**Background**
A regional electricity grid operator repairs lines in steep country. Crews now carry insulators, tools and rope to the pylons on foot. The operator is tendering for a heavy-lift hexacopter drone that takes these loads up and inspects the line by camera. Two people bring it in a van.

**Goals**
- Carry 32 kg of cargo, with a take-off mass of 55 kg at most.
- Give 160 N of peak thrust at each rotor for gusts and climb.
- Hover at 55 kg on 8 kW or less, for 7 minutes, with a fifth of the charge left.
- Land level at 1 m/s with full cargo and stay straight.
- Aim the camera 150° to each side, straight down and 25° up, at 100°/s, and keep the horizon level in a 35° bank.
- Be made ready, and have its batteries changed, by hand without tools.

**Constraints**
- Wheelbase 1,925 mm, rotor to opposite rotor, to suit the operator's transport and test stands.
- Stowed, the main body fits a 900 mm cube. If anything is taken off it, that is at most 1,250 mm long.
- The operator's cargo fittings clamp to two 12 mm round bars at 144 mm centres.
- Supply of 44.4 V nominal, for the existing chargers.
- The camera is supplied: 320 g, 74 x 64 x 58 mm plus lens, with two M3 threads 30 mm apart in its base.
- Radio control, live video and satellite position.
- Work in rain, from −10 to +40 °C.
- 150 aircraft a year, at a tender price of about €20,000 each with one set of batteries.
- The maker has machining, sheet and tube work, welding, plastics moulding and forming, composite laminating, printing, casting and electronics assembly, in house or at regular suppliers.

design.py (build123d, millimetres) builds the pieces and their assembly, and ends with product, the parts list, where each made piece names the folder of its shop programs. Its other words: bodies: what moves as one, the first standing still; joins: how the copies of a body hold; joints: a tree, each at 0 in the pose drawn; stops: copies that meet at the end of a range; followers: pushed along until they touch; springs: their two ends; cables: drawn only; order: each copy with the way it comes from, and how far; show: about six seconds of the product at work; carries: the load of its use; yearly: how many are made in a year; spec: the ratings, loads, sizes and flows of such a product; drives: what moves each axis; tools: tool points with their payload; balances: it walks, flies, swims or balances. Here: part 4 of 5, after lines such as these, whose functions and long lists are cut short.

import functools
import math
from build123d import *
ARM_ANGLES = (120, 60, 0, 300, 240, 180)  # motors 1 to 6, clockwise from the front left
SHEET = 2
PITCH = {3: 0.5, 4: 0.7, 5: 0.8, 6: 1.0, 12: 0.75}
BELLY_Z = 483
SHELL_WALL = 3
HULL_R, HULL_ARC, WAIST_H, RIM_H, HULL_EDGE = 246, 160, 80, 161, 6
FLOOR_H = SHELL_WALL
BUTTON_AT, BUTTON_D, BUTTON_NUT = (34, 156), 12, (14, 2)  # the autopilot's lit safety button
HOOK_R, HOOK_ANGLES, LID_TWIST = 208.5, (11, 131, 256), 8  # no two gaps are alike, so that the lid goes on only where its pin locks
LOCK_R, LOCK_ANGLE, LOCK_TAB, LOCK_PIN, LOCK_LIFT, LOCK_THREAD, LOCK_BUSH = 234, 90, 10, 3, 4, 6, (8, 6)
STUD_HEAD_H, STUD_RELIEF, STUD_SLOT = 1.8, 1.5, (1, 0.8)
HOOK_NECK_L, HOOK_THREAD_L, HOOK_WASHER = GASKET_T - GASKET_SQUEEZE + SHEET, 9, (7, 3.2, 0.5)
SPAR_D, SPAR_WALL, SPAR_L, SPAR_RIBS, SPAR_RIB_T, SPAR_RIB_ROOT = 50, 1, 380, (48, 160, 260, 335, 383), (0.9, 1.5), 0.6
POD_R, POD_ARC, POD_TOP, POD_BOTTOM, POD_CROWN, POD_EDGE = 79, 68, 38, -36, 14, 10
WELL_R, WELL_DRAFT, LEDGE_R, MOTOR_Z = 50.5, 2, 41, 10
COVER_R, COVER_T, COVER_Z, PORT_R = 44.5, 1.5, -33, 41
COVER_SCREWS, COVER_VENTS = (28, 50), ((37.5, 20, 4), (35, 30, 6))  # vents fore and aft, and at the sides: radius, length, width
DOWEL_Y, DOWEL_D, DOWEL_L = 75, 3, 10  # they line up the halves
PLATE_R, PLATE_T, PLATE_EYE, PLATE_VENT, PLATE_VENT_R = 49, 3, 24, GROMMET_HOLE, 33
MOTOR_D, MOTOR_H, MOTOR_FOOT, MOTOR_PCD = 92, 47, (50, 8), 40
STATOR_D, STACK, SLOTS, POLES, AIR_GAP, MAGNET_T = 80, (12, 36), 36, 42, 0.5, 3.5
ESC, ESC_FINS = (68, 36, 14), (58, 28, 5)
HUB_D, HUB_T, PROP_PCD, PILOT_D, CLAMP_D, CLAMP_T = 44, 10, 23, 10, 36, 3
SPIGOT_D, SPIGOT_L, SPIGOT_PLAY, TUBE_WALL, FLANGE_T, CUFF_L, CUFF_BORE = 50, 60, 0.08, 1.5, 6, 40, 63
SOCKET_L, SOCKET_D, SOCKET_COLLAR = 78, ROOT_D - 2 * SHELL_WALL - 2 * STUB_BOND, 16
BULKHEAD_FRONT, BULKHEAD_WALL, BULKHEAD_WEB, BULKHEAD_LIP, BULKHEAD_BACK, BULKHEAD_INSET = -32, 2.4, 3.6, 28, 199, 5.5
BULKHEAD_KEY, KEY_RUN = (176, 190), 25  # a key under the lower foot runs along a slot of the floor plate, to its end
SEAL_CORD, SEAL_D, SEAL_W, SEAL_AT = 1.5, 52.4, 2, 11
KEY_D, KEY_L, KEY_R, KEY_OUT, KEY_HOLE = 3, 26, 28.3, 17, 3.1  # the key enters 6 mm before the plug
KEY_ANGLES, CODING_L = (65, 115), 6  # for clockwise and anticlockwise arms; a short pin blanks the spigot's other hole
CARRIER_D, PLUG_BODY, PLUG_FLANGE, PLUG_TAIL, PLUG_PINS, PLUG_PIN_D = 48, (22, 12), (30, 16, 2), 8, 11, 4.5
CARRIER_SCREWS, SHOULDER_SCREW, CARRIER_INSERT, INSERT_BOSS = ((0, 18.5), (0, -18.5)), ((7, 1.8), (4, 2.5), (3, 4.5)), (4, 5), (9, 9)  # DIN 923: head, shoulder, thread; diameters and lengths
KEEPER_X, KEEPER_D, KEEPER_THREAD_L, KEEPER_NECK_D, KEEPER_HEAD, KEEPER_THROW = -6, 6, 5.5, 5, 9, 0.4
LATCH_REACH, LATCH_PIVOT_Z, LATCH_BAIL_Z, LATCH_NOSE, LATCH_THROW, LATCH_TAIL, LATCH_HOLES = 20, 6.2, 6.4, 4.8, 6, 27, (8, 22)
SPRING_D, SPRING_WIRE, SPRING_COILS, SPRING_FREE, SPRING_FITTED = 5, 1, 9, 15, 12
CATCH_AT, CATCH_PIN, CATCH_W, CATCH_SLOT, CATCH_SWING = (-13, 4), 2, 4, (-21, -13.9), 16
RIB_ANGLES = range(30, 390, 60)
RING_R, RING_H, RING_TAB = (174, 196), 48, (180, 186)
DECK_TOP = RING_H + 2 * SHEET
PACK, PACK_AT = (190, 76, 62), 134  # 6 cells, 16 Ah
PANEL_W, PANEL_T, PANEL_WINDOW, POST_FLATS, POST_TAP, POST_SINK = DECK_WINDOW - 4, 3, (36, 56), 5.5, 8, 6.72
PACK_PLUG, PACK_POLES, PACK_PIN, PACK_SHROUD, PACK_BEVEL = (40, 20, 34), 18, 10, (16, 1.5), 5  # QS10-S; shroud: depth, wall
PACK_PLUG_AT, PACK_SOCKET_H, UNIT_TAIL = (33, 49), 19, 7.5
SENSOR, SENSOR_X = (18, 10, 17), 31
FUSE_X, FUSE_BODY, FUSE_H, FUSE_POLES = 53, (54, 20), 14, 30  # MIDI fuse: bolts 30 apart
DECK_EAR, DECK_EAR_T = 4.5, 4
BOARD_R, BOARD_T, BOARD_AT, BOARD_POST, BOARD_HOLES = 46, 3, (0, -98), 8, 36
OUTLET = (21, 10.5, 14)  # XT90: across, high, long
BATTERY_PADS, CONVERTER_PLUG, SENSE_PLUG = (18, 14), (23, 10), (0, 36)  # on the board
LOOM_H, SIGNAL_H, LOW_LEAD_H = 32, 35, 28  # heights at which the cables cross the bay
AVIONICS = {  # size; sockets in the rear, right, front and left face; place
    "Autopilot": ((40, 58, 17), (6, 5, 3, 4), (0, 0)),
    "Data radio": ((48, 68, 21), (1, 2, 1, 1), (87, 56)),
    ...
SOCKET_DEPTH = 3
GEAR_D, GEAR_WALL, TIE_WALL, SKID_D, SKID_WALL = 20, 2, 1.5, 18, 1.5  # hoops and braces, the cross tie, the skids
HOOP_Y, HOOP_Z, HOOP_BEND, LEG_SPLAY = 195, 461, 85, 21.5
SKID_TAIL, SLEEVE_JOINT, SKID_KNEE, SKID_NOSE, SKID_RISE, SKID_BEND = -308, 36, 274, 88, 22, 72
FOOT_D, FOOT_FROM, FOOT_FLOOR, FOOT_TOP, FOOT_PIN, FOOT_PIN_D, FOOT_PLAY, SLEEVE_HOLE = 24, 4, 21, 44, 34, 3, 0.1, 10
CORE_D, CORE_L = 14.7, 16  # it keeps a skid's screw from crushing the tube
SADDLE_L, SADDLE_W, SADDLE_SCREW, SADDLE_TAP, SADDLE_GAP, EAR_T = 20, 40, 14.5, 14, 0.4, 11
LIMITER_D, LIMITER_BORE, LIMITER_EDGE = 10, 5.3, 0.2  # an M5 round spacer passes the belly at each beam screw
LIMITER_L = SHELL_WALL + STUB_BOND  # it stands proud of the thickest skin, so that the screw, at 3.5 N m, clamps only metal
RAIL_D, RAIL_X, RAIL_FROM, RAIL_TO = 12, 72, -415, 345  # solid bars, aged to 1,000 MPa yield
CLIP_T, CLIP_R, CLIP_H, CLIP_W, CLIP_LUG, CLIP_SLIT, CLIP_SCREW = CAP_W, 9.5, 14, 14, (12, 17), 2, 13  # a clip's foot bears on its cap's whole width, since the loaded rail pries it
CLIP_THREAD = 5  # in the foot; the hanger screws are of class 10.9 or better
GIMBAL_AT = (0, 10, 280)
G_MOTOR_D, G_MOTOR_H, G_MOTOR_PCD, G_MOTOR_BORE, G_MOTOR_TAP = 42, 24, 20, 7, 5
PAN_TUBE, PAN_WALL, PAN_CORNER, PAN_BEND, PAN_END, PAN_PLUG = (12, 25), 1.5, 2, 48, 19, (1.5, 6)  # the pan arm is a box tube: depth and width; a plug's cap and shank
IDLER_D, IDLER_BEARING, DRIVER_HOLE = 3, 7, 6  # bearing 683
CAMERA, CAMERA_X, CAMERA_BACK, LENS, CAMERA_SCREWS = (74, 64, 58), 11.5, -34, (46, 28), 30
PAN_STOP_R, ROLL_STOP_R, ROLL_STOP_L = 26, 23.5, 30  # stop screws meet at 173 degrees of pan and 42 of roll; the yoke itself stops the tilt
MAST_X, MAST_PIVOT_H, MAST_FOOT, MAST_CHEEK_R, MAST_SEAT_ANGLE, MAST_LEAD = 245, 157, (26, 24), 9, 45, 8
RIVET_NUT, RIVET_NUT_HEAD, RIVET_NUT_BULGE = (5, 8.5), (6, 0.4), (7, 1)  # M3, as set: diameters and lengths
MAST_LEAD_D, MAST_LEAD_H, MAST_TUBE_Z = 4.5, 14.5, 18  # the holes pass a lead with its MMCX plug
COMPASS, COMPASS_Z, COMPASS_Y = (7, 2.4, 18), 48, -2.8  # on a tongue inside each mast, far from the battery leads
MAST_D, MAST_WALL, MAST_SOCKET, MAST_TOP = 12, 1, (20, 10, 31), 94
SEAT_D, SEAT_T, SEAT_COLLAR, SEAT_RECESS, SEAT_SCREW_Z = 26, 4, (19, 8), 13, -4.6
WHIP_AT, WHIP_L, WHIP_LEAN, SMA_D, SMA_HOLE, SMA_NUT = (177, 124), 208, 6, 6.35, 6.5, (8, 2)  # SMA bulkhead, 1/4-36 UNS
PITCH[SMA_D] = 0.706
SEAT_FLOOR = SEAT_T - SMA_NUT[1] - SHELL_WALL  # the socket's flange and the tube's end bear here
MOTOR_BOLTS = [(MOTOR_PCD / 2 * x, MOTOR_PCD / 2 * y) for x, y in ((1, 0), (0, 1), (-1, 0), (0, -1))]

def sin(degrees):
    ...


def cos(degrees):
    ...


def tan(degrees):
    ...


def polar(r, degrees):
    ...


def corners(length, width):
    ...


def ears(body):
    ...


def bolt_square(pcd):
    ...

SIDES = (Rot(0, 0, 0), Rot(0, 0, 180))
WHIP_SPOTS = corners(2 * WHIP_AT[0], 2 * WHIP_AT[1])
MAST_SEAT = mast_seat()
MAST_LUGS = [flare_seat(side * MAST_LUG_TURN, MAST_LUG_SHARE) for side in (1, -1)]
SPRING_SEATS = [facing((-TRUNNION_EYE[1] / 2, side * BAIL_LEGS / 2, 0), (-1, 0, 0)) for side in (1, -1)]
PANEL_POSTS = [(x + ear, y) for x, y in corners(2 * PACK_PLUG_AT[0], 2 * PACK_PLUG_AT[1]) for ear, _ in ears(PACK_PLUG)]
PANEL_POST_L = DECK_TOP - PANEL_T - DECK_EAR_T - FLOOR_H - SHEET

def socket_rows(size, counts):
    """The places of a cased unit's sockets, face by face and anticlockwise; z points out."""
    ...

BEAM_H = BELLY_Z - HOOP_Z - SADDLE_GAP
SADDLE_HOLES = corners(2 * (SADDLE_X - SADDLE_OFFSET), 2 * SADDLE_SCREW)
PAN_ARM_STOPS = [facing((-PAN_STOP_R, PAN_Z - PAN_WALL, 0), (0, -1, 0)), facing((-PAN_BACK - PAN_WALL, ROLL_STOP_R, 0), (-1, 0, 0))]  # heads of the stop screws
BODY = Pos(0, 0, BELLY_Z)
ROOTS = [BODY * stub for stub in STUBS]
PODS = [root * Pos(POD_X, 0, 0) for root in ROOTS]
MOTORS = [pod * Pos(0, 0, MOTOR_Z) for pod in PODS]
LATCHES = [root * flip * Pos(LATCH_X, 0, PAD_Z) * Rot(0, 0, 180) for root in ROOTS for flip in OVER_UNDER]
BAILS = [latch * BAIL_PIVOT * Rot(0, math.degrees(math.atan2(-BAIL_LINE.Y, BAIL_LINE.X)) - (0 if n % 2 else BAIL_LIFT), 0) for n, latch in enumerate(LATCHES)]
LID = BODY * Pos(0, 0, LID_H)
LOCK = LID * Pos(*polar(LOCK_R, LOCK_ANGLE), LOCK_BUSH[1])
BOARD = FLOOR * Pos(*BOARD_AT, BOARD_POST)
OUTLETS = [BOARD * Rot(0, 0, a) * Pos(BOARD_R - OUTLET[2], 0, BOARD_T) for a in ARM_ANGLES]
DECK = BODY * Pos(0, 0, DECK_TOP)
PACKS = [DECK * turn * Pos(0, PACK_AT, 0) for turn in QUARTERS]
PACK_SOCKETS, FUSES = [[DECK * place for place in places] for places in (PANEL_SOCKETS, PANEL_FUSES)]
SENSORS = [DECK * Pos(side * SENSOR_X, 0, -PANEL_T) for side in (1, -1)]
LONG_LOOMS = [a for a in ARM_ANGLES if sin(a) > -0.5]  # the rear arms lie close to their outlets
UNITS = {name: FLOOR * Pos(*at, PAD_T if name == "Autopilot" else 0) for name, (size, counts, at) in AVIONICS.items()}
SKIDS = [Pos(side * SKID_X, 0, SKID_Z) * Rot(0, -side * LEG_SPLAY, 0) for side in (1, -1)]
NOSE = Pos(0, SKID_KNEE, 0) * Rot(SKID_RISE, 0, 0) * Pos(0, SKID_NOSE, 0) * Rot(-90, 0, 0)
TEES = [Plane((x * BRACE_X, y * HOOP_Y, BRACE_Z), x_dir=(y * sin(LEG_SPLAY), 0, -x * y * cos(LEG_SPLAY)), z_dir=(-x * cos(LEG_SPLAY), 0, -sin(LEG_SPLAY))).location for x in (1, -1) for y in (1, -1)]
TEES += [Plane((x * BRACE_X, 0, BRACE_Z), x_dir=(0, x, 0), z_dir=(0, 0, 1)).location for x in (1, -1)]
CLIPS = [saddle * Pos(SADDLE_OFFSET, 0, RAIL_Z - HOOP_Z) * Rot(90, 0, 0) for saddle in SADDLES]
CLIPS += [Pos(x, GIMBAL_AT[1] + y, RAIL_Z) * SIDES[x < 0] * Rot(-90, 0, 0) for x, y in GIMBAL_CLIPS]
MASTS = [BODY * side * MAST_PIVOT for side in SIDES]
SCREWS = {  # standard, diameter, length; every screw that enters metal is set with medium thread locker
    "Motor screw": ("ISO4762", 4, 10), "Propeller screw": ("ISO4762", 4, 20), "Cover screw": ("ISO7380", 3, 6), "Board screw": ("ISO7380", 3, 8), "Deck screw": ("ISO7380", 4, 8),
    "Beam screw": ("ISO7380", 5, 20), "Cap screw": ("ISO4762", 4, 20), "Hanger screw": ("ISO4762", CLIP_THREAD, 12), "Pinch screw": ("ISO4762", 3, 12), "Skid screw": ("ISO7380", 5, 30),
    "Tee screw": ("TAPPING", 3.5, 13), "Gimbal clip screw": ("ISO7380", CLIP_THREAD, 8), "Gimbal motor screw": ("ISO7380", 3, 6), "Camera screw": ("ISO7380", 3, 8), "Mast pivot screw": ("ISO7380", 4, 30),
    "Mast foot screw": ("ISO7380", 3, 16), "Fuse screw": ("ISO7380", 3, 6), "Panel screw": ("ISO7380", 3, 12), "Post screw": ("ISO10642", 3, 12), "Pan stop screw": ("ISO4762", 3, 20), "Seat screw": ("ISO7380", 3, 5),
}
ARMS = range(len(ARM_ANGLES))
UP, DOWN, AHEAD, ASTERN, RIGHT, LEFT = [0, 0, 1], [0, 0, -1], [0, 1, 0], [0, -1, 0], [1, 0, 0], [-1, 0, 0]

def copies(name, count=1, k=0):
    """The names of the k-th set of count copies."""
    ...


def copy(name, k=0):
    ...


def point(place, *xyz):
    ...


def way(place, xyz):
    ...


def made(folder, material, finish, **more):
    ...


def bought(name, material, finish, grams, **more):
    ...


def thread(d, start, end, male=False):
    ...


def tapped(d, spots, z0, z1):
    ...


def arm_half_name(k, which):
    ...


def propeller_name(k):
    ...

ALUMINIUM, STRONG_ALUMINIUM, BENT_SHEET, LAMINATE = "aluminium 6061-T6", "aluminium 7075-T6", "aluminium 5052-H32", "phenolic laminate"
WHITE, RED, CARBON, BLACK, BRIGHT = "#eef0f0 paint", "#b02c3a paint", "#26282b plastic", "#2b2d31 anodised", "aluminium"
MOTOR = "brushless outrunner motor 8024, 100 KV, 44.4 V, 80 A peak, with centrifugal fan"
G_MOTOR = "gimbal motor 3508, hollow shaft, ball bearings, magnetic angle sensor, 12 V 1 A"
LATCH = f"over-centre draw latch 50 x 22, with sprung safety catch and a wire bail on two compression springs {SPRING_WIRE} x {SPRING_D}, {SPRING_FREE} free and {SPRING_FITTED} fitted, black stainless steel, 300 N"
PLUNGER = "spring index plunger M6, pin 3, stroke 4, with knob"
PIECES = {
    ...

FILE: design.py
    "Rim ring": made("rim_ring", BENT_SHEET, WHITE),
    "Lid": made("lid", "ASA", WHITE),
    "Lid ring": made("lid_ring", LAMINATE, WHITE),
    "Lid gasket": made("lid_gasket", "foam", "black foam"),
    "Lid hook": made("lid_hook", "stainless steel 303", "stainless steel", threads=[thread(3, (0, 0, -STUD_RELIEF), (0, 0, -HOOK_THREAD_L), True)]),
    **{f"{colour} arm {half}": made(f"arm_{half}", "PA6-GF30", paint) for colour, paint in (("Red", RED), ("White", WHITE)) for half in ("top", "bottom")},
    "Socket": made("socket", ALUMINIUM, BLACK, threads=[thread(KEEPER_D, (s * SOCKET_D / 2, 0, KEEPER_X), (s * SPIGOT_D / 2, 0, KEEPER_X)) for s in (1, -1)]),
    "Socket bulkhead": made("socket_bulkhead", "PA6-GF30", "black plastic"),
    "Spigot": made("spigot", ALUMINIUM, BRIGHT),
    "Latch keeper": made("latch_keeper", "stainless steel 303", "stainless steel", threads=[thread(KEEPER_D, (0, 0, PITCH[KEEPER_D]), (0, 0, -KEEPER_THREAD_L), True)]),
    "Motor plate": made("motor_plate", ALUMINIUM, BLACK, threads=tapped(3, corners(*COVER_SCREWS), 0, PLATE_T)),
    "Pod cover": made("pod_cover", BENT_SHEET, "#3a3c46 anodised"),
    "Propeller clamp": made("prop_clamp", ALUMINIUM, BLACK),
    **{name: made(name.lower().replace(" ", "_"), LAMINATE, CARBON)
       for name in ("Plug carrier", "Floating carrier", "Floor plate", "Floor rib", "Wall rib", "Battery deck", "Power panel", "Cross member", "Gimbal top plate", "Gimbal hanging plate")},
    "Deck ring": made("deck_ring", BENT_SHEET, BRIGHT),
    "Gear doubler": made("gear_doubler", BENT_SHEET, BRIGHT),
    "Power board": made("power_board", "FR4", "black"),
    "Autopilot pad": made("autopilot_pad", "foam", "grey foam"),

    "Gear beam": made("gear_beam", ALUMINIUM, BLACK, threads=tapped(4, SADDLE_HOLES, BEAM_H, BEAM_H - SADDLE_TAP)),
    "Hoop cap": made("hoop_cap", ALUMINIUM, BLACK),
    "Leg hoop": made("leg_hoop", STRONG_ALUMINIUM, BRIGHT),  # bent soft, then hardened
    **{name: made(name.lower().replace(" ", "_"), ALUMINIUM, BRIGHT) for name in ("Skid", "Skid core", "Side brace", "Cross tie")},
    "Front sleeve": made("front_sleeve", "foam", "#a8434f foam"),
    "Rear sleeve": made("rear_sleeve", "foam", "#363b44 foam"),
    "Foot tee": made("foot_tee", ALUMINIUM, BLACK, threads=tapped(5, [(0, 0)], GEAR_D / 2, FOOT_FLOOR)),
    "Tee half": made("tee_half", "PA6-GF30", "black plastic"),
    "Payload rail": made("payload_rail", "stainless steel 17-4PH", "stainless steel"),
    "Rail clip": made("rail_clip", ALUMINIUM, BLACK, threads=[thread(CLIP_THREAD, (0, CLIP_H, 0), (0, RAIL_D / 2, 0)), thread(3, (-CLIP_SLIT / 2, -CLIP_SCREW, 0), (-CLIP_LUG[0] / 2, -CLIP_SCREW, 0))]),
    "Pan arm": made("pan_arm", ALUMINIUM, BLACK, threads=[thread(3, point(stop), point(stop, 0, 0, -PAN_WALL)) for stop in PAN_ARM_STOPS]),
    **{name: made(name.lower().replace(" ", "_"), BENT_SHEET, BLACK) for name in ("Roll yoke", "Camera cradle")},
    "Mast foot": made("mast_foot", "PA12", "black plastic"),
    "Mast knuckle": made("mast_knuckle", "PA12", "black plastic"),
    "Mast tube": made("mast_tube", ALUMINIUM, BLACK),
    "Aerial seat": made("aerial_seat", ALUMINIUM, BLACK, threads=[thread(3, (0, SEAT_COLLAR[0] / 2, SEAT_SCREW_Z), (0, MAST_D / 2, SEAT_SCREW_Z))]),
    "Arm spar": bought(f"roll-wrapped carbon tube {SPAR_D} x {SPAR_D - 2 * SPAR_WALL}, {SPAR_L} long, with a glass-fibre outer ply", "carbon fibre", CARBON, 91),
    "Motor base": bought(MOTOR, "aluminium 7075", BLACK, 66, threads=tapped(4, MOTOR_BOLTS, 0, MOTOR_FOOT[1])),
    "Motor stator": bought(MOTOR, "silicon steel", "steel", 246),
    "Motor winding": bought(MOTOR, "copper", "copper", 130),
    "Motor bearing outer ring": bought(MOTOR, "bearing steel", "steel", 11),
    "Motor bearing inner ring": bought(MOTOR, "bearing steel", "steel", 5),
    "Motor bell": bought(MOTOR, "aluminium and steel", BLACK, 162, threads=tapped(4, bolt_square(PROP_PCD), MOTOR_H, MOTOR_H - 9)),
    "Motor magnets": bought(MOTOR, "neodymium", "nickel", 114),
    "Right propeller": bought("carbon propeller 32 x 11, clockwise", "carbon fibre", "#33363c plastic", 115),
    "Left propeller": bought("carbon propeller 32 x 11, anticlockwise", "carbon fibre", "#33363c plastic", 115),
    "Speed controller": bought("brushless speed controller 80 A, 6 to 14 cells, sealed, with finned heat sink", "aluminium", BLACK, 105),
    "Cover standoff": bought("male-female hexagon standoff M3 x 40 + 6, aluminium", "aluminium", BRIGHT, 2.8, threads=[thread(3, (0, 0, 0), (0, 0, 6), True), thread(3, (0, 0, -40), (0, 0, -32))]),
    "Body connector": bought("XT90 panel socket, keyed, 2 + 2 poles, 90 A", "nylon and gilded brass", "yellow plastic", 11),
    "Arm connector": bought("XT90 panel plug, keyed, 2 + 2 poles, 90 A", "nylon and gilded brass", "yellow plastic", 10),
    "Carrier insert": {"bought": f"INSERT M3x{CARRIER_INSERT[1]}"},
    "Carrier screw": bought("slotted shoulder screw DIN 923 M3, shoulder 4 x 2.5", "stainless steel", "stainless steel", 0.9, threads=[thread(3, (0, 0, 0), (0, 0, -SHOULDER_SCREW[2][1]), True)]),
    "Joint seal": {"bought": f"ORING {SPIGOT_D}x{SEAL_CORD}"},
    "Key pin": {"bought": f"ISO2338 {KEY_D}x{KEY_L}"},
    "Coding pin": {"bought": f"ISO2338 {KEY_D}x{CODING_L}"},
    "Pod dowel": {"bought": f"ISO2338 {DOWEL_D}x{DOWEL_L}"},
    "Latch base": bought(LATCH, "stainless steel", "blackened steel", 3.6),
    "Latch lever": bought(LATCH, "stainless steel", "blackened steel", 4.9),
    "Latch bail": bought(LATCH, "stainless spring steel 301", "blackened steel", 4.6),
    "Latch trunnion": bought(LATCH, "stainless steel", "blackened steel", 1.4),
    "Latch spring": bought(LATCH, "stainless spring steel 301", "blackened steel", 0.7),
    "Latch catch": bought(LATCH, "stainless steel", "blackened steel", 0.8),
    "Latch rivet": bought("blind rivet 3 x 8, dome, aluminium, grip 3.5 to 5", "aluminium AlMg3.5", BRIGHT, 0.4),
    "Rim rivet": bought("blind rivet 4 x 14, dome, aluminium, grip 8 to 10", "aluminium AlMg3.5", BRIGHT, 0.7, set=True),
    "Belly rivet": bought("blind rivet 4 x 14, countersunk 90 degrees, aluminium, white head, grip 8 to 10", "aluminium AlMg3.5", WHITE, 0.6, set=True),
    "Socket bedding": bought("two-part epoxy resin paste, gap filling", "epoxy", "grey plastic", 3.5),
    "Foot bedding": bought("two-part epoxy resin paste, gap filling", "epoxy", "grey plastic", 0.5),
    "Doubler bedding": bought("two-part epoxy resin paste, gap filling", "epoxy", "grey plastic", 2.7),
    "Compression limiter": bought(f"aluminium round spacer M5 x {LIMITER_L}, plain, outside {LIMITER_D}", "aluminium", BRIGHT, 0.6),
    "Lock bush": bought("flanged threaded bush M6, 8 x 6", "aluminium", BRIGHT, 0.5, threads=tapped(LOCK_THREAD, [(0, 0)], LOCK_BUSH[1], -0.8)),
    "Lock body": bought(PLUNGER, "stainless steel", "stainless steel", 5, threads=[thread(LOCK_THREAD, (0, 0, 0), (0, 0, -LOCK_BUSH[1]), True)]),
    "Lock pin": bought(PLUNGER, "stainless steel and nylon", "black plastic", 3),
    "Battery pack": bought("lithium polymer pack, 6 cells, 22.2 V 16 Ah 15 C, with protection board and thermistor", "lithium polymer", "#27408b plastic", 1950),
    "Battery strap": bought("hook and loop battery strap 20 x 600", "fabric", "black fabric", 9, flexible=True),
    "Cross strap": bought("hook and loop battery strap 20 x 350, with non-slip face", "fabric", "black fabric", 5, flexible=True),
    "Pack socket": bought("QS10-S anti-spark panel plug, keyed and shrouded, 2 poles, 180 A, 300 A peak", "nylon and gilded brass", "black plastic", 36),
    "String fuse": bought("MIDI fuse 175 A 58 V, slow, in a panel holder with lid", "PBT and tinned copper", "black plastic", 38, threads=tapped(3, ears(FUSE_BODY), -PANEL_T, -PANEL_T - DECK_EAR_T)),
    "Loom saddle": bought("self-adhesive wire saddle 16 x 8, 20 high", "nylon", "white plastic", 1.2),
    "Cable tie": bought("cable tie 2.5 x 100, nylon, 80 N", "nylon", "black plastic", 0.3, flexible=True),
    "Pack plug": bought("QS10-S anti-spark cable socket, keyed, 2 poles, 180 A, 300 A peak", "nylon and gilded brass", "black plastic", 32),
    "Current sensor": bought("Hall current sensor 250 A, 9 mm window, 5 V", "PBT and ferrite", "blue plastic", 8),
    "Panel post": bought(f"female-female hexagon standoff M3 x {PANEL_POST_L}, aluminium", "aluminium", BRIGHT, 2.5,
                         threads=tapped(3, [(0, 0)], PANEL_POST_L, PANEL_POST_L - POST_TAP) + tapped(3, [(0, 0)], 0, POST_TAP)),
    "Safety button": bought("sealed push button with lamp, M12, 5 V 20 mA", "aluminium", "red anodised", 5, threads=[thread(BUTTON_D, (0, 0, 0), (0, 0, 11), True)]),
    "Button nut": bought("panel nut M12 x 0.75", "brass", "nickel", 1, threads=tapped(BUTTON_D, [(0, 0)], 0, -BUTTON_NUT[1])),
    "Compass": bought("three-axis compass module, 5 V 0.05 W", "FR4", "green plastic", 0.6),
    "Power outlet": bought("XT90 board socket, 90 A", "nylon and gilded brass", "yellow plastic", 7),
    "Loom plug": bought("XT90 cable plug, 90 A", "nylon and gilded brass", "yellow plastic", 8),
    "Board post": bought("bonding standoff M3 x 8, nylon", "nylon", "white plastic", 0.5, threads=tapped(3, [(0, 0)], BOARD_POST, 1.5)),
    "Autopilot": bought("autopilot with gyros, accelerometers and barometer, two supply inputs, 5 V 3 W", "aluminium", BRIGHT, 46),
    "Data radio": bought("data and video radio, 12 V 7 W", "aluminium", BRIGHT, 70),
    "Control receiver": bought("16-channel radio control receiver, 5 V 0.5 W", "ABS", "black plastic", 15),
    "Satellite receiver": bought("two-aerial satellite receiver, 5 V 1.5 W", "aluminium", "grey anodised", 40),
    "Converter 5 V": bought("step-down converter, 100 V in, 5 V 5 A out, fused", "aluminium", "blue anodised", 28),
    "Converter 12 V": bought("step-down converter, 100 V in, 12 V 5 A and 5 V 3 A out, fused", "aluminium", "blue anodised", 28),
    "Grommet": bought("rubber sleeve grommet for a 12 mm hole, 6.5 bore, 3 mm panel", "rubber", "black rubber", 1, flexible=True),
    "Pod grommet": bought("rubber grommet for a 12 mm hole, 12 x 8, 3 mm panel", "rubber", "black rubber", 1, flexible=True),
    "Cable bush": bought("flanged rubber cable bush for an 8 mm hole, 6.6 bore", "rubber", "black rubber", 0.1, flexible=True),
    "Long cable bush": bought("flanged rubber cable sleeve for an 8 mm hole, 6.6 bore, 12 long", "rubber", "black rubber", 0.3, flexible=True),
    "Pan arm plug": bought("ribbed end plug for box tube 25 x 12 x 1.5", "LDPE", "black plastic", 0.8),
    "Nose plug": bought("domed rubber end plug for tube dia. 18 x 1.5", "rubber", "#a8434f rubber", 4),
    "Tail plug": bought("recessed rubber end plug for tube dia. 18 x 1.5", "rubber", "black rubber", 4),
    "Foot pin": bought(f"slotted spring pin ISO 8752 {FOOT_PIN_D} x {FOOT_D}, heavy duty, 6.32 kN", "spring steel", "oiled spring steel", 0.796, flexible=True),
    "Gimbal controller": bought("three-axis gimbal controller with motor drivers, 12 V 3 A", "aluminium", BLACK, 45),
    "Damper": bought("rubber ball damper 18 x 15, for 8 mm holes", "silicone", "black rubber", 2.5, flexible=True),
    "Gimbal motor base": bought(G_MOTOR, "aluminium", BLACK, 30, threads=tapped(3, bolt_square(G_MOTOR_PCD), 0, G_MOTOR_TAP)),
    "Gimbal motor stator": bought(G_MOTOR, "copper on silicon steel", "copper", 34),
    "Gimbal motor bell": bought(G_MOTOR, "aluminium and steel", BLACK, 38, threads=tapped(3, bolt_square(G_MOTOR_PCD), G_MOTOR_H, G_MOTOR_H - G_MOTOR_TAP)),
    "Idler outer ring": {"bought": "BEARING 683"},
    "Idler inner ring": {"bought": "BEARING 683"},
    "Idler pin": {"bought": f"ISO2338 {IDLER_D}x8"},
    "Camera": bought("zoom camera with inertial sensor, 12 V 4 W", "aluminium", "#30343d paint", 320, threads=tapped(3, [(s * CAMERA_SCREWS / 2, 0) for s in (1, -1)], 0, 7)),
    "Satellite aerial": bought("helical satellite aerial, SMA", "ABS", "black plastic", 18, threads=tapped(SMA_D, [(0, 0)], 0, 9)),
    "Aerial socket": bought("SMA bulkhead socket", "brass", "brass", 3, threads=[thread(SMA_D, (0, 0, 0), (0, 0, -SHELL_WALL - 9), True)]),
    "Aerial nut": bought("panel nut for an SMA socket", "brass", "blackened steel", 0.5, threads=tapped(SMA_D, [(0, 0)], 0, -SMA_NUT[1])),
    "Front whip": bought("whip aerial 208 mm, SMA", "TPU", "black plastic", 15, threads=tapped(SMA_D, [(0, 0)], 0, -9)),
    "Rear whip": bought("whip aerial 208 mm, SMA, angled", "TPU", "black plastic", 15, threads=tapped(SMA_D, [(0, 0)], 0, -9)),
    "Hook washer": {"bought": "ISO7089 M3", "finish": "stainless steel"},
    "Hook nut": {"bought": "ISO10511 M3"},
    "Pan stop nut": {"bought": "ISO10511 M3"},
    "Roll stop screw": {"bought": f"ISO4017 M3x{ROLL_STOP_L}"},
    "Rivet nut": bought("blind rivet nut M3, 5 dia., reduced head, aluminium, grip 2 to 3.5", "aluminium AlMg3.5", BRIGHT, 0.3, set=True,
                        threads=tapped(3, [(0, 0)], -SHELL_WALL - 0.1 - RIVET_NUT_BULGE[1], -RIVET_NUT[1])),
    "Mast nut": {"bought": "ISO10511 M4"},
    "Mast washer": bought("rubber washer M4, 13 x 2", "rubber EPDM", "black rubber", 0.3),
    "Deck nut": {"bought": "CLINCH M4"},
    "Clinch nut": {"bought": "CLINCH M5"},
    **{name: {"bought": f"TAPPING {d}x{length}" if standard == "TAPPING" else f"{standard} M{d}x{length}"} for name, (standard, d, length) in SCREWS.items()},
}
PIECES["Cover screw"]["finish"] = "stainless steel"
PIECES["Post screw"]["finish"] = WHITE


def gimbal_motor(k):
    return [copy("Gimbal motor base", k), copy("Gimbal motor stator", k)], [copy("Gimbal motor bell", k)]


def motor(k):
    fixed = [copy("Motor base", k), copy("Motor stator", k), copy("Motor winding", k), *copies("Motor bearing outer ring", 2, k)]
    return fixed, [copy("Motor bell", k), copy("Motor magnets", k), *copies("Motor bearing inner ring", 2, k)]


BODIES = {"body": ["Body shell-1"], "lid": ["Lid-1", "Lid ring-1", "Lid gasket-1", *copies("Lid hook", 3), *copies("Hook washer", 3), *copies("Hook nut", 3), "Lock bush-1", "Lock body-1"], "lid lock": ["Lock pin-1"]}
JOINTS = [{"name": "lid", "type": "hinge", "on": "body", "moves": "lid", "at": point(LID), "axis": UP, "range": [0, LID_TWIST], "after": {"lid lock": LOCK_LIFT}, "holds_by": ["Lock pin-1", "Rim ring-1"]},
          {"name": "lid lock", "type": "slide", "on": "lid", "moves": "lid lock", "at": point(LOCK), "axis": UP, "range": [0, LOCK_LIFT], "holds_by": ["Lock pin-1", "Lock body-1"]}]
JOINS = [["Lid-1", "Lid ring-1", "glue"], ["Lid gasket-1", "Lid ring-1", "glue"], ["Lock bush-1", "Lid ring-1", "glue"], ["Rim ring-1", "Body shell-1", "glue"]]
STOPS = [{"joint": "lid", "at": 0, "between": ["Lid hook-1", "Rim ring-1"]}, *[{"joint": "lid lock", "at": lift, "between": ["Lock pin-1", "Lock body-1"]} for lift in (0, LOCK_LIFT)]]
DRIVES, FOLLOWERS, SPRINGS = [], [], []
for k, root in enumerate(ROOTS):
    arm, rotor, top, bottom, spigot, socket = f"arm {k + 1}", f"rotor {k + 1}", arm_half_name(k, "top"), arm_half_name(k, "bottom"), copy("Spigot", k), copy("Socket", k)
    body_carrier, arm_carrier, bulkhead, spar = [copy(name, k) for name in ("Floating carrier", "Plug carrier", "Socket bulkhead", "Arm spar")]
    BODIES[arm] = [top, bottom, *copies("Pod dowel", 2, k), spigot, spar, copy("Coding pin", k), arm_carrier, copy("Arm connector", k), *copies("Latch base", 2, k), *copies("Latch rivet", 4, k), copy("Motor plate", k), copy("Pod grommet", k), *motor(k)[0],
                   *copies("Motor screw", 4, k), *copies("Cover standoff", 4, k), copy("Speed controller", k), copy("Pod cover", k), *copies("Cover screw", 4, k)]
    BODIES[rotor] = [*motor(k)[1], propeller_name(k), copy("Propeller clamp", k), *copies("Propeller screw", 4, k)]
    unlatched = {f"latch {2 * k + n} {part}": angle for n in (1, 2) for part, angle in (("catch", CATCH_SWING), ("lever", 130), ("trunnion", 150))}
    JOINTS += [{"name": arm, "type": "slide", "on": "body", "moves": arm, "at": point(root), "axis": way(root, RIGHT), "range": [0, SPIGOT_L + 10], "comes_out": True, "after": unlatched,
                "holds_by": [copy("Latch bail", 2 * k), copy("Latch keeper", 2 * k)]},
               {"name": rotor, "type": "hinge", "on": arm, "moves": rotor, "at": point(MOTORS[k]), "axis": way(root, UP)}]
    JOINS += [[dowel, top, "glue"] for dowel in copies("Pod dowel", 2, k)]
    JOINS += [[keeper, socket, "glue"] for keeper in copies("Latch keeper", 2, k)]  # thread locker
    STOPS.append({"joint": arm, "at": 0, "between": [spigot, socket]})
    for n in (2 * k, 2 * k + 1):
        lever, trunnion, bail, catch, latch = *[f"latch {n + 1} {part}" for part in ("lever", "trunnion", "bail", "catch")], LATCHES[n]
        BODIES.update({lever: [copy("Latch lever", n)], trunnion: [copy("Latch trunnion", n), *copies("Latch spring", 2, n)], bail: [copy("Latch bail", n)], catch: [copy("Latch catch", n)]})
        SPRINGS += [{"copy": spring, "from": [trunnion, point(BAILS[n] * seat)], "to": [bail, point(BAILS[n] * seat, 0, 0, SPRING_FITTED)]} for spring, seat in zip(copies("Latch spring", 2, n), SPRING_SEATS)]
        JOINS += [[rivet, wall, "stake"] for rivet in copies("Latch rivet", 2, n) for wall in (spigot, (top, bottom)[n % 2], copy("Latch base", n))]  # blind rivets, set by their mandrels
        FOLLOWERS += [{"joint": trunnion, "between": [copy("Latch bail", n), "Body shell-1"], "toward": -1},  # a thumb keeps the bail on the stub while the lever moves
                      {"joint": bail, "between": [copy("Latch bail", n), copy("Latch keeper", n)], "toward": -1}]
        JOINTS += [{"name": lever, "type": "hinge", "on": arm, "moves": lever, "at": point(latch, 0, 0, LATCH_PIVOT_Z), "axis": way(latch, AHEAD), "range": [0, 130],
                    "after": {catch: CATCH_SWING}, "holds_by": [copy("Latch catch", n), copy("Latch lever", n)]},
                   {"name": catch, "type": "hinge", "on": arm, "moves": catch, "at": point(latch, CATCH_AT[0], 0, CATCH_AT[1]), "axis": way(latch, ASTERN), "range": [0, CATCH_SWING],
                    "holds_by": [copy("Latch catch", n), copy("Latch base", n)]},
                   {"name": trunnion, "type": "hinge", "on": lever, "moves": trunnion, "at": point(BAILS[n]), "axis": way(latch, ASTERN), "range": [0, 150]},
                   {"name": bail, "type": "slide", "on": trunnion, "moves": bail, "at": point(BAILS[n]), "axis": way(BAILS[n], RIGHT),
                    "range": [SPRING_FITTED - SPRING_FREE, SPRING_FITTED - SPRING_COILS * SPRING_WIRE]}]
        STOPS.append({"joint": lever, "at": 0, "between": [copy("Latch lever", n), copy("Latch base", n)]})
    # 0.095 N m an ampere: 44 A rated, 68 A peak; 4440 rpm at 44.4 V
    DRIVES.append({"joint": rotor, "by": [copy("Motor base", k), copy("Motor bell", k)], "rated": 4.2, "peak": 6.5, "speed": 4440 * 6, "brake": False})
    JOINS += [[rivet, wall, "stake"] for name, tie in (("Rim rivet", "Rim ring-1"), ("Belly rivet", "Floor plate-1")) for rivet in copies(name, 2, k) for wall in (tie, "Body shell-1", bulkhead)]
    JOINS += [[copy(paste, k), piece, "glue"] for paste, bedded in (("Socket bedding", socket), ("Foot bedding", bulkhead)) for piece in (bedded, "Body shell-1")]
    JOINS += [[bulkhead, socket, "glue"], [bulkhead, "Floor plate-1", "glue"], *[[insert, bulkhead, "press"] for insert in copies("Carrier insert", 2, k)],
              [copy("Key pin", k), socket, "press"], [copy("Coding pin", k), spigot, "glue"], [copy("Body connector", k), body_carrier, "glue"],
              [top, bottom, "glue"], [spigot, top, "glue"], [spigot, bottom, "glue"], *[[spar, piece, "glue"] for piece in (spigot, top, bottom)], [arm_carrier, spigot, "glue"], [copy("Arm connector", k), arm_carrier, "glue"],
              [copy("Motor plate", k), top, "glue"], [copy("Pod grommet", k), copy("Motor plate", k), "snap"], [copy("Speed controller", k), copy("Pod cover", k), "glue"],
              [copy("Wall rib", k), "Body shell-1", "glue"], [copy("Floor rib", k), "Floor plate-1", "glue"], [copy("Floor rib", k), copy("Wall rib", k), "glue"], [copy("Floor rib", k), "Deck ring-1", "glue"],
              [copy("Power outlet", k), "Power board-1", "solder"],
              [copy("Loom plug", k), copy("Power outlet", k), "press"]]  # its sprung contacts hold it
for k, mast in enumerate(MASTS):
    name = f"mast {k + 1}"
    BODIES[name] = [*[copy(piece, k) for piece in ("Mast knuckle", "Mast tube", "Compass", "Aerial seat", "Seat screw", "Satellite aerial")], copy("Aerial socket", 4 + k), copy("Aerial nut", 4 + k)]
    JOINTS.append({"name": name, "type": "hinge", "on": "body", "moves": name, "at": point(mast), "axis": way(mast, AHEAD), "range": [0, 90], "holds_by": [copy("Mast washer", k), copy("Mast knuckle", k)]})
    STOPS += [{"joint": name, "at": angle, "between": [copy("Mast knuckle", k), copy("Mast foot", k)]} for angle in (0, 90)]
    JOINS += [*[[nut, "Body shell-1", "stake"] for nut in copies("Rivet nut", 2, k)], [copy("Mast tube", k), copy("Mast knuckle", k), "glue"], [copy("Compass", k), copy("Mast knuckle", k), "glue"]]
BODIES["pan"] = [*gimbal_motor(0)[1], *copies("Gimbal motor screw", 4, 3), "Pan arm-1", *copies("Pan arm plug", 2), "Pan stop screw-2", "Roll stop screw-1", *copies("Long cable bush", 2), *gimbal_motor(1)[0], *copies("Gimbal motor screw", 4, 1)]
BODIES["roll"] = [*gimbal_motor(1)[1], *copies("Gimbal motor screw", 4, 4), "Roll yoke-1", *copies("Cable bush", 2), *gimbal_motor(2)[0], *copies("Gimbal motor screw", 4, 2), "Idler outer ring-1"]
BODIES["tilt"] = [*gimbal_motor(2)[1], *copies("Gimbal motor screw", 4, 5), "Camera cradle-1", "Cable bush-3", "Idler inner ring-1", "Idler pin-1", "Camera-1", *copies("Camera screw", 2)]
for k, (name, on, axis, limits) in enumerate((("pan", "body", UP, [-170, 170]), ("roll", "pan", AHEAD, [-40, 40]), ("tilt", "roll", RIGHT, [-90, 40]))):
    JOINTS.append({"name": name, "type": "hinge", "on": on, "moves": name, "at": list(GIMBAL_AT), "axis": axis, "range": limits})
    DRIVES.append({"joint": name, "by": [copy("Gimbal motor base", k), copy("Gimbal motor bell", k)], "rated": 0.1, "peak": 0.2, "speed": 120, "brake": False})  # direct drive; the balanced camera asks 0.02 N m

STRAPS = ("Battery strap", "Cross strap")
TEE_TUBES = [(copy("Leg hoop", k % 2), copy("Side brace", k // 2)) for k in range(4)] + [(copy("Side brace", k), "Cross tie-1") for k in range(2)]
JOINS += [[name, "Floor plate-1", "glue"] for name in ("Body shell-1", "Autopilot pad-1", *copies("Board post", 3), *[copy(unit) for unit in AVIONICS if unit != "Autopilot"])]
JOINS += [["Autopilot-1", "Autopilot pad-1", "glue"], ["Grommet-1", "Body shell-1", "snap"], ["Cable tie-1", "Grommet-1", "tie"], ["Gimbal controller-1", "Gimbal top plate-1", "glue"],
          ["Idler outer ring-1", "Roll yoke-1", "glue"], ["Idler pin-1", "Camera cradle-1", "press"], ["Idler pin-1", "Idler inner ring-1", "press"]]
JOINS += [[copy("Cable bush", k), arm, "press"] for k, arm in enumerate(["Roll yoke-1"] * 2 + ["Camera cradle-1"])]
JOINS += [[piece, "Pan arm-1", "press"] for name in ("Pan arm plug", "Long cable bush") for piece in copies(name, 2)]
JOINS += [[half, gripped, "clamp"] for k, tubes in enumerate(TEE_TUBES) for half in copies("Tee half", 2, k) for gripped in tubes]
JOINS += [[copy("Rail clip", k), copy("Payload rail", int(clip.position.X < 0)), "clamp"] for k, clip in enumerate(CLIPS)]
for k in range(4):
    JOINS += [[copy("Deck nut", k), "Deck ring-1", "press"], [copy("Loom saddle", k), "Deck ring-1", "glue"], [copy("Skid core", k), copy("Skid", k // 2), "glue"],
              [copy("Pack plug", k), copy("Pack socket", k), "press"],  # its sprung contacts hold it
              [copy("Battery strap", k), "Battery deck-1", "glue"],
              [copy("Cross strap", k), copy("Battery strap", k), "tie"],
              *[[copy(name, k), copy("Battery pack", k), "tie"] for name in STRAPS], [copy("Hoop cap", k), copy("Leg hoop", k // 2), "clamp"],
              [copy("Foot pin", k), copy("Foot tee", k), "press"], [copy("Foot tee", k), copy("Leg hoop", k % 2), "glue"],
              [copy("Damper", k), "Gimbal top plate-1", "snap"], [copy("Damper", k), "Gimbal hanging plate-1", "snap"]]
for k in range(2):
    JOINS += [[copy("Current sensor", k), "Power panel-1", "glue"], *[[nut, copy("Gear doubler", k), "press"] for nut in copies("Clinch nut", 4, k)],
              *[[piece, "Body shell-1", "glue"] for piece in (copy("Doubler bedding", k), *copies("Compression limiter", 4, k))], [copy("Doubler bedding", k), copy("Gear doubler", k), "glue"],
              *[[copy(piece, k), copy("Skid", k), how] for piece, how in (("Front sleeve", "glue"), ("Rear sleeve", "glue"), ("Nose plug", "press"), ("Tail plug", "press"))],
              *[[copy("Cross member", k), clip, "glue"] for clip in copies("Rail clip", 2, 1 - k)]]


def put(names, direction=None, travel=0, **more):
    return {"put": [names] if isinstance(names, str) else names, **({"from": direction, "travel": travel} if direction else {}), **more}


def group(name, *steps):
    return {"group": name, "steps": list(steps)}


def arm_steps(k):
    up, down, inward, outward = [way(ROOTS[k], to) for to in (UP, DOWN, LEFT, RIGHT)]
    steps = [put(arm_half_name(k, "top")), put(copy("Motor plate", k), down, 40), put(copy("Pod grommet", k), down, 20), put(copies("Pod dowel", 2, k), down, 15),
             put(f"@spar {k + 1}", down, 50), put(arm_half_name(k, "bottom"), down, 40), put(copy("Plug carrier", k), inward, 20), put(copy("Arm connector", k), inward, 20)]
    return [group(f"cover {k + 1}", put(copy("Pod cover", k)), put(copy("Speed controller", k), up, 30)),
            group(f"spar {k + 1}", put(copy("Spigot", k)), put(copy("Coding pin", k), inward, SPIGOT_L + 10), put(copy("Arm spar", k), outward, 50)),
            group(f"arm {k + 1}", *steps, put([*motor(k)[0], *motor(k)[1]], up, 60), put(copies("Motor screw", 4, k), down, 60), put(copies("Cover standoff", 4, k), down, 60),
                  put(f"@cover {k + 1}", down, 40), put(copies("Cover screw", 4, k), down, 20))]


def latch_steps(n):
    swung = [copy("Latch lever", n), *BODIES[f"latch {n + 1} trunnion"], copy("Latch bail", n)]
    return [put([copy("Latch base", n), *swung, copy("Latch catch", n)], path=[way(LATCHES[n], (2.5, 0, 0.4)), way(LATCHES[n], (0, 0, 20))]),
            put(copies("Latch rivet", 2, n), way(LATCHES[n], UP), 25, aside={piece: way(LATCHES[n], (0, 0, 40)) for piece in swung})]


def bulkhead_steps(k):
    """It is lowered through the opening and pushed out, until its key drops into the floor plate's slot and runs to the slot's end."""
    inward = lambda travel: [round(v, 3) for v in polar(-travel, ARM_ANGLES[k])] + [0]
    return [group(f"bulkhead {k + 1}", put(copy("Socket bulkhead", k)), put(copies("Carrier insert", 2, k), way(ROOTS[k], RIGHT), SOCKET_L)),
            put(f"@bulkhead {k + 1}", path=[inward(KEY_RUN), [0, 0, SHEET], inward(100 - KEY_RUN), [0, 0, RIM_H + 20]])]


def socket_steps(k):
    """The socket stops on its bulkhead's back wall, and a lug there clocks it. The plug goes in last, from outside, its loom first."""
    outward = way(ROOTS[k], RIGHT)
    return [group(f"socket {k + 1}", put(copy("Socket", k)), put(copy("Key pin", k), outward, 20), put(copy("Joint seal", k), outward, 20)),
            put(f"@socket {k + 1}", outward, 100), put(copy("Socket bedding", k), in_place="poured"),
            put(copy("Latch keeper", 2 * k), way(ROOTS[k], UP), 25), put(copy("Latch keeper", 2 * k + 1), way(ROOTS[k], DOWN), 25),
            group(f"socket plug {k + 1}", put(copy("Floating carrier", k)), put(copy("Body connector", k), outward, 20)),
            put(f"@socket plug {k + 1}", outward, SOCKET_L + 30), put(copies("Carrier screw", 2, k), outward, SOCKET_L + 30)]


def from_within(name, angle, inward, lift=0):
    """Lowered through the opening, then pushed out to the wall."""
    x, y = polar(-inward, angle)
    return put(name, path=[[0, 0, lift]] * bool(lift) + [[round(x, 3), round(y, 3), 0], [0, 0, RIM_H + 20]])


def tee_steps(k):
    out, back = way(TEES[k], UP), way(TEES[k], DOWN)
    return [put(copy("Tee half", 2 * k), out, 25), put(copy("Tee half", 2 * k + 1), back, 25), put(copies("Tee screw", 2, 2 * k), out, 25), put(copies("Tee screw", 2, 2 * k + 1), back, 25)]


def skid_steps(k):
    up, down = way(SKIDS[k], UP), way(SKIDS[k], DOWN)
    return [group(f"skid {k + 1}", put(copy("Skid", k)), *[put(copy("Skid core", 2 * k + n), ASTERN, y - SKID_TAIL + CORE_L) for n, y in enumerate((HOOP_Y, -HOOP_Y))],
                  put(copy("Rear sleeve", k), ASTERN, 360), put(copy("Front sleeve", k), along=copy("Skid", k)),
                  put(copy("Tail plug", k), ASTERN, 20), put(copy("Nose plug", k), way(SKIDS[k] * NOSE, UP), 20), put(copies("Foot tee", 2, k), up, 30), put(copies("Skid screw", 2, k), down, 40)),
            put(f"@skid {k + 1}", down, 30), put(copy("Foot pin", 2 * k), AHEAD, 30), put(copy("Foot pin", 2 * k + 1), ASTERN, 30)]


def mast_steps(k):
    out = way(SIDES[k] * MAST_SEAT, UP)
    from_outside = lambda name: [put(piece, way(SIDES[k] * lug, UP), 25) for piece, lug in zip(copies(name, 2, k), MAST_LUGS)]
    return [group(f"seat {k + 1}", put(copy("Aerial seat", k)), put(copy("Aerial socket", 4 + k), DOWN, 25), put(copy("Aerial nut", 4 + k), UP, 15)),
            group(f"mast {k + 1}", put(copy("Mast knuckle", k)), put(copy("Compass", k), way(MASTS[k], AHEAD), 15), put(copy("Mast tube", k), UP, COMPASS_Z + 10), put(f"@seat {k + 1}", UP, 20),
                  put(copy("Seat screw", k), way(MASTS[k], AHEAD), 10), put(copy("Satellite aerial", k), UP, 20)),
            *from_outside("Rivet nut"), put(copy("Mast foot", k), out, 30), *from_outside("Mast foot screw"), put(f"@mast {k + 1}", UP, 30),
            put(copy("Mast washer", k), way(MASTS[k], RIGHT), 25), put(copy("Mast pivot screw", k), way(MASTS[k], ASTERN), 40), put(copy("Mast nut", k), way(MASTS[k], AHEAD), 15)]


def flat(lists):
    return [step for steps in lists for step in steps]


ORDER = [
    put("Body shell-1"),
    *flat(mast_steps(k) for k in range(2)),
    *[from_within(copy("Aerial socket", k), math.degrees(math.atan2(y, x)), 40, 15) for k, (x, y) in enumerate(WHIP_SPOTS)], put(copies("Aerial nut", 4), DOWN, 15), put("Grommet-1", DOWN, 20),
    *[from_within(copy("Wall rib", k), a, 40) for k, a in enumerate(RIB_ANGLES)],
    # a flat waxed bar under the belly holds the limiters flush, and its four screws centre them and draw the doubler onto them until the epoxy has set
    put(copies("Compression limiter", 8), DOWN, 15),
    *flat([group(f"doubler {k + 1}", put(copy("Gear doubler", k)), put(copies("Clinch nut", 4, k), UP, 10)), from_within(f"@doubler {k + 1}", a, 40, 5)] for k, a in enumerate((90, 270))),
    put(copies("Doubler bedding", 2), in_place="poured"),
    put("Floor plate-1", UP, RIM_H + 20), put("Safety button-1", DOWN, 25), put("Button nut-1", UP, RIM_H),
    *flat(bulkhead_steps(k) for k in ARMS), put(copies("Foot bedding", 6), in_place="poured"), put("Rim ring-1", UP, 20),
    # once the bonds have set, each pilot hole of ring and belly is opened to 4.1 through all its layers, the belly's countersunk, and its rivet set before the next is drilled
    put(copies("Rim rivet", 12), UP, 25), put(copies("Belly rivet", 12), DOWN, 25),
    *flat(socket_steps(k) for k in ARMS),
    *[from_within(copy("Floor rib", k), a, 20, 5) for k, a in enumerate(RIB_ANGLES)],
    group("deck ring", put("Deck ring-1"), put([*copies("Deck nut", 4), *copies("Loom saddle", 4)], DOWN, 10)), put("@deck ring", UP, RIM_H),
    # electrics
    put(["Autopilot pad-1", *copies("Board post", 3), *[copy(unit) for unit in AVIONICS if unit != "Autopilot"]], UP, RIM_H), put("Autopilot-1", UP, RIM_H), put("Cable tie-1", in_place="tied"),

    group("power board", put("Power board-1"), put(copies("Power outlet", 6), UP, 20), *[put(copy("Loom plug", k), way(OUTLETS[k], RIGHT), 15) for k in ARMS]),
    group("power panel", put("Power panel-1"), put([*copies("Pack socket", 4), *copies("String fuse", 2), *copies("Current sensor", 2)], DOWN, 25), put(copies("Fuse screw", 4), UP, 15),
          put(copies("Panel post", len(PANEL_POSTS)), DOWN, 20), put(copies("Panel screw", len(PANEL_POSTS)), UP, 30)),
    # board and panel are wired to each other on the bench; the board's screws lie beside the panel
    put(["@power board", "@power panel"], UP, RIM_H), put(copies("Board screw", 3), UP, RIM_H), put(copies("Post screw", len(PANEL_POSTS)), DOWN, 20),
    # gimbal
    group("cradle", put("Camera cradle-1"), put("Cable bush-3", RIGHT, 10), put(flat(gimbal_motor(2)), LEFT, 30), put(copies("Gimbal motor screw", 4, 5), RIGHT, 15)),
    # the pin is pressed into its bearing on the bench, the inner ring on the anvil; then it is pressed by its end into the cradle's ear, which an anvil backs while the camera is still out
    group("idler", put(["Idler outer ring-1", "Idler inner ring-1"]), put("Idler pin-1", LEFT, 15)),
    group("yoke", put("Roll yoke-1"), put("Cable bush-1", AHEAD, 10), put("Cable bush-2", LEFT, 10), put(flat(gimbal_motor(1)), ASTERN, 30), put(copies("Gimbal motor screw", 4, 4), AHEAD, 15),
          put("@cradle", AHEAD, 70), put(copies("Gimbal motor screw", 4, 2), LEFT, 15), put("@idler", RIGHT, 15), put("Camera-1", UP, 60), put(copies("Camera screw", 2), DOWN, 15)),
    group("hanging plate", put("Gimbal hanging plate-1"), put("Pan stop screw-1", UP, 25), put("Pan stop nut-1", DOWN, 25)),
    group("pan", put("Pan arm-1"), put("Pan arm plug-1", AHEAD, 15), put("Pan arm plug-2", DOWN, 15), put("Pan stop screw-2", DOWN, 35),
          put("Long cable bush-1", DOWN, 20), put("Long cable bush-2", ASTERN, 20), put(flat(gimbal_motor(0)), UP, 30), put(copies("Gimbal motor screw", 4, 3), DOWN, 25), put("@hanging plate", UP, 20),
          put(copies("Gimbal motor screw", 4, 0), UP, 15), put("@yoke", DOWN, 80), put(copies("Gimbal motor screw", 4, 1), ASTERN, 25), put(copies("Damper", 4), UP, 20),
          put("Roll stop screw-1", ASTERN, 45)),
    group("gimbal", put("Gimbal top plate-1"), put(copies("Rail clip", 4, 1), UP, 20), put(copies("Gimbal clip screw", 4), DOWN, 15), put("Gimbal controller-1", UP, 20), put("@pan", DOWN, 30)),
    # the clips are lined up on the rails before their screws are tightened
    group("rails", put("@gimbal"), put(copies("Payload rail", 2), ASTERN, RAIL_TO - RAIL_FROM), put(copies("Rail clip", 2), AHEAD, RAIL_TO - HOOP_Y + 20), put(copies("Rail clip", 2, 1), ASTERN, -RAIL_FROM - HOOP_Y + 20),
          put("Cross member-1", ASTERN, -RAIL_FROM - HOOP_Y + 20), put("Cross member-2", AHEAD, RAIL_TO - HOOP_Y + 20), put(copies("Hoop cap", 4), UP, 20), put(copies("Hanger screw", 4), UP, 30),
          *[put([copy("Pinch screw", k) for k, clip in enumerate(CLIPS) if clip.position.X * side[0] > 0], side, 20) for side in (RIGHT, LEFT)]),
    # landing gear
    put(copies("Gear beam", 2), DOWN, 30), put(copies("Beam screw", 8), DOWN, 30), put(copies("Leg hoop", 2), DOWN, 30), put("@rails", DOWN, 60), put(copies("Cap screw", 8), DOWN, 30),
    *flat(skid_steps(k) for k in range(2)),
    put("Side brace-1", RIGHT, 30), put("Side brace-2", LEFT, 30), *flat(tee_steps(k) for k in range(4)), put("Cross tie-1", DOWN, 30), *flat(tee_steps(k) for k in (4, 5)),
    put([*copies("Front whip", 2), *copies("Rear whip", 2)], DOWN, 15),
    # arms, packs, propellers and lid
    *flat([*arm_steps(k), put(f"@arm {k + 1}", way(ROOTS[k], RIGHT), SPIGOT_L + 20), *latch_steps(2 * k), *latch_steps(2 * k + 1)] for k in ARMS),
    put("Battery deck-1", UP, RIM_H), put(copies("Deck screw", 4), UP, RIM_H),
    put(copies("Battery pack", 4), UP, RIM_H), *[put(copies(name, 4), in_place="threaded") for name in STRAPS], put(copies("Pack plug", 4), UP, RIM_H),
    *flat([put(propeller_name(k), way(ROOTS[k], UP), 30), put(copy("Propeller clamp", k), way(ROOTS[k], UP), 20), put(copies("Propeller screw", 4, k), way(ROOTS[k], UP), 30)] for k in ARMS),
    group("lid", put("Lid ring-1"), put(copies("Lid hook", 3), DOWN, 15), put(["Lid gasket-1", "Lock bush-1"], DOWN, 15), put("Lid-1", UP, 30), put(copies("Hook washer", 3), UP, 15), put(copies("Hook nut", 3), UP, 15)),
    put("@lid", UP, 30, turn={"at": point(LID), "axis": UP, "angle": LID_TWIST}), put(["Lock body-1", "Lock pin-1"], UP, 20),
]


# ---------------------------------------------------------------- cables

AWG_6, AWG_12, AWG_14, TWIN, SIGNAL, FINE, COAX = 8, 4.2, 3.2, 3.2, 2.5, 2, 1.8  # over the insulation
PLUS, MINUS, SHEATH = "red silicone", "black silicone", "black rubber"
REAR, STARBOARD, FRONT, PORT = range(4)


def cable(d, finish, *route):
    """Straight runs between corners, which are bent to 4 d where there is room. A body's name stands before the corners that it carries."""
    body, owners, spots = "body", [], []
    for entry in route:
        if isinstance(entry, str):
            body = entry
        else:
            owners.append(body)
            spots.append(Vector(entry))
    runs = [b - a for a, b in zip(spots, spots[1:])]
    wanted = [0, *[4 * d * tan(a.get_angle(b) / 2) for a, b in zip(runs, runs[1:])], 0]
    room = [min(1, 0.98 * run.length / max(wanted[n] + wanted[n + 1], d / 10)) for n, run in enumerate(runs)]
    cut = [length * min(room[max(n - 1, 0):n + 1]) for n, length in enumerate(wanted)]
    through = []
    for n, run in enumerate(runs):
        along = run.normalized()
        for m, sign in ((n, 1), (n + 1, -1)):
            through.append([owners[m], [round(v, 2) for v in spots[m] + along * (sign * cut[m])], [round(v, 4) for v in along]])
    return {"d": d, "finish": finish, "through": through}


def on(place, *spots):
    return [(place * Pos(*spot)).position for spot in spots]


def plugged(unit, face, n=0, reach=14):
    """From the floor of a socket, straight out."""
    rows = socket_rows(*AVIONICS[unit][:2])
    return on(UNITS[unit] * rows[face][n], (0, 0, -SOCKET_DEPTH), (0, 0, reach))


def between_units(start, end, *spots):
    return cable(SIGNAL, SHEATH, *start, *on(BODY, *spots), *end[::-1])


def battery_cables():
    """Packs 1 and 4 are one string, 2 and 3 the other; the fuse lies between a string's two packs. Go and return lie side by side, so that their fields cancel."""
    arch, outlet, under = PACK[2] + 3.5 * AWG_6, 1.5 * AWG_6 - PACK[1] / 2, -UNIT_TAIL - AWG_6 / 2
    inner, outer = [PACK_PLUG_AT[0] + side * PACK_POLES / 2 for side in (-1, 1)]
    cables = []
    for pack, socket in zip(PACKS, PACK_SOCKETS):
        for finish, side in ((PLUS, 1), (MINUS, -1)):
            pole = on(socket, (side * PACK_POLES / 2, 0, PACK_SOCKET_H + PACK_PLUG[2] - PACK_SHROUD[0]))[0]
            near = abs(pole.X) < PACK_PLUG_AT[0]
            x, top = (inner, arch + AWG_6) if near else (outer, arch)
            cables.append(cable(AWG_6, finish, *on(pack, (x, outlet, PACK[2]), (x, outlet, top)), (pole.X, pole.Y, DECK.position.Z + top), pole))
    y, level = PACK_PLUG_AT[1], DECK_TOP + under - BOARD.position.Z + BELLY_Z
    for side in (1, -1):
        run = lambda *spots: on(DECK, *[(side * x, y, under) for x, y in spots])
        pad = lambda row: on(BOARD, *[(side * BATTERY_PADS[0] / 2, row * BATTERY_PADS[1] / 2, z) for z in (level, BOARD_T)])
        cables += [cable(AWG_6, PLUS, *run((inner, -y)), *pad(1)), *[cable(AWG_6, PLUS, *run((outer, end * y), (FUSE_X, end * FUSE_POLES / 2))) for end in (-1, 1)],
                   cable(AWG_6, MINUS, *run((inner, y), (SENSOR_X, 22), (SENSOR_X, -18), (PACK_PLUG_AT[0], -36), (PACK_PLUG_AT[0], -80)), *pad(-1))]
    return cables


def arm_cables(k):
    """Board and autopilot to the socket; then, in the arm, plug to speed controller, and on to the motor."""
    arm, radial = f"arm {k + 1}", BODY * Rot(0, 0, ARM_ANGLES[k])
    socket, plug, inlet = SHEET - SOCKET_L - PLUG_TAIL, PLUG_TAIL - SPIGOT_L, COVER_Z + 7
    plug_end, plug_z = 2 * OUTLET[2] + 4, OUTLET[1] / 2

    def to_socket(y, h):
        return [*on(radial, (RING_R[0] - 14, y, h), (RING_R[1] - 2, y, h)), *on(ROOTS[k], (socket - 15, y, 0), (socket, y, 0))]

    beside = (BULKHEAD_WEB + SIGNAL) / 2 + 0.5
    past_web = [*on(radial, (RING_R[0] - 14, 0, SIGNAL_H), (RING_R[1] - 12, 0, SIGNAL_H), (RING_R[1] - 2, beside, SIGNAL_H + 2)), *on(ROOTS[k], (socket - 19, beside, 6), (socket - 11, beside, 6), (socket - 5, 0, 2), (socket, 0, 2))]

    def in_arm(y):
        slack = [(CUFF_L + 34 * n, y, 22 * (-1) ** n) for n in range(1, 10)]  # so that the pod's cover can be let down
        return [arm, *on(ROOTS[k], (plug, y, 0), (CUFF_L, y, 0), *slack, (CUFF_L + 340, y, 0)), *on(PODS[k], (-POD_R - 25, y, -10), (-ESC[0] / 2 - 18, y, inlet), (-ESC[0] / 2, y, inlet))]

    def past_posts(x, y, h):
        """The front arms' leads bend round the power panel's posts and sensors."""
        return on(BODY, (math.copysign(x, cos(ARM_ANGLES[k])) - y, 30, h)) if sin(ARM_ANGLES[k]) > 0.5 else []

    cables = []
    for finish, y in ((PLUS, PLUG_PINS / 2), (MINUS, -PLUG_PINS / 2)):
        from_board = on(OUTLETS[k], (plug_end, y, plug_z), (plug_end + 9, y, plug_z))
        rise = on(OUTLETS[k], (plug_end + 32, y, LOOM_H + BELLY_Z - OUTLETS[k].position.Z))
        loom = [*rise, *past_posts(72, y, LOOM_H), *to_socket(y, LOOM_H)] if ARM_ANGLES[k] in LONG_LOOMS else to_socket(y, LOOM_H)[1:]
        cables += [cable(AWG_12, finish, *from_board, *loom), cable(AWG_12, finish, *in_arm(y))]
    start, corner = plugged("Autopilot", REAR, (2, 3, 4, 5, 0, 1)[k], 10)
    cables += [cable(SIGNAL, SHEATH, start, corner, (corner.X, corner.Y, BELLY_Z + SIGNAL_H), *past_posts(10, 0, SIGNAL_H), *past_web), cable(SIGNAL, SHEATH, *in_arm(0))]
    out, winding = ESC[0] / 2, MOTOR_Z + STACK[0] - 3.5
    for x, y in [polar(0.6 * AWG_14, a) for a in (60, 180, 300)]:
        cables.append(cable(AWG_14, MINUS, arm, *on(PODS[k], (out, 3 * y, inlet), (out + 32, 3 * y, inlet), (out + 32, 3 * y, x - 4), (PLATE_VENT_R + x, y, x - 4), (PLATE_VENT_R + x, y, winding))))
    return cables


def avionics_cables():
    def from_board(x, y):
        return on(BOARD, (x, y, BOARD_T), (x, y, BOARD_T + 13))

    cables = []
    for unit, side in (("Converter 5 V", -1), ("Converter 12 V", 1)):
        cables.append(cable(TWIN, SHEATH, *from_board(side * CONVERTER_PLUG[0], CONVERTER_PLUG[1]), *on(BODY, (side * 62, -80, LOW_LEAD_H)), *plugged(unit, REAR, 0, 24)[::-1]))
    return cables + [
        between_units(from_board(*SENSE_PLUG), plugged("Autopilot", STARBOARD, 0, 12), (0, -42, LOW_LEAD_H), (17, -42, LOW_LEAD_H), (24, -30, LOW_LEAD_H)),
        between_units(plugged("Converter 5 V", FRONT, 0), plugged("Autopilot", PORT, 3)),
        between_units(plugged("Converter 12 V", FRONT, 2, 7), plugged("Autopilot", STARBOARD, 1)),
        *[cable(FINE, SHEATH, *on(sensor, (0, 0, -SENSOR[2]), (0, 0, -SENSOR[2] - 7)), *plugged("Autopilot", face, 2, 12)[::-1]) for sensor, face in zip(SENSORS, (STARBOARD, PORT))],
        between_units(on(BODY, (*BUTTON_AT, 17), (*BUTTON_AT, 25)), plugged("Autopilot", FRONT, 0, 8), (20, 112, 25), (18, 46, 18)),
        between_units(plugged("Converter 5 V", FRONT, 1, 7), plugged("Control receiver", REAR, 0, 7)),
        between_units(plugged("Converter 12 V", FRONT, 1, 7), plugged("Data radio", REAR, 0, 7)),
        between_units(plugged("Control receiver", STARBOARD), plugged("Autopilot", PORT, 1)),
        between_units(plugged("Satellite receiver", REAR), plugged("Autopilot", PORT, 0)),
        between_units(plugged("Data radio", PORT, 0, 9), plugged("Autopilot", STARBOARD, 4, 9)),
    ]


def aerial_cables():
    cables = []
    for (x, y), unit, face, n in zip(WHIP_SPOTS, ("Data radio", *["Control receiver"] * 2, "Data radio"), (STARBOARD, PORT, PORT, STARBOARD), (1, 0, 1, 0)):
        sx, sy = math.copysign(1, x), math.copysign(1, y)
        round_the_rib = on(BODY, (x, y, FLOOR_H + 8), (x, y, 20), (sx * 162, sy * 143, 20), (sx * 122, sy * 112, 10))
        cables.append(cable(COAX, SHEATH, *round_the_rib, *plugged(unit, face, n, 16)[::-1]))
    ways = (([(-20, 146), (100, 116), (140, 24)], [(38, 44), (38, 96), (114, 98), (136, 18)]), ([(-96, 116), (-146, -24)], [(-18, 48), (-18, 118), (-100, 122), (-150, -18)]))
    for k, (coax, compass) in enumerate(ways):  # each mast has a coaxial lead and its compass's lead
        leads = ((COAX, 1, plugged("Satellite receiver", FRONT, k, 22), coax, [(1, 2, MAST_TOP - 30), (0, 0, MAST_TOP - SEAT_T + SEAT_FLOOR - 8)]),
                 (FINE, -1, plugged("Autopilot", (STARBOARD, FRONT)[k], (3, 2)[k], (17, 8)[k]), compass, [(-1, -1.5, COMPASS_Z - 10), (-1, -1.5, COMPASS_Z)]))
        for d, x, start, across, end in leads:
            seat, side = BODY * SIDES[k] * MAST_SEAT * Pos(MAST_LEAD + x, 0, 0), BODY * SIDES[k]
            inside = [*start, *on(BODY, *[(*spot, LOW_LEAD_H - 1.5 + 1.5 * x) for spot in across]), *on(side, (214, 22 + 2 * x, LOW_LEAD_H)), *on(seat, (0, 0, -24), (0, 0, 26))]
            cables.append(cable(d, SHEATH, *inside, f"mast {k + 1}", *on(MASTS[k], (8 + 2 * x, 27, MAST_LEAD_H + x), (x, 19, MAST_LEAD_H), (x, 1, MAST_LEAD_H), (x, 1, MAST_SOCKET[2]), *end)))
    return cables
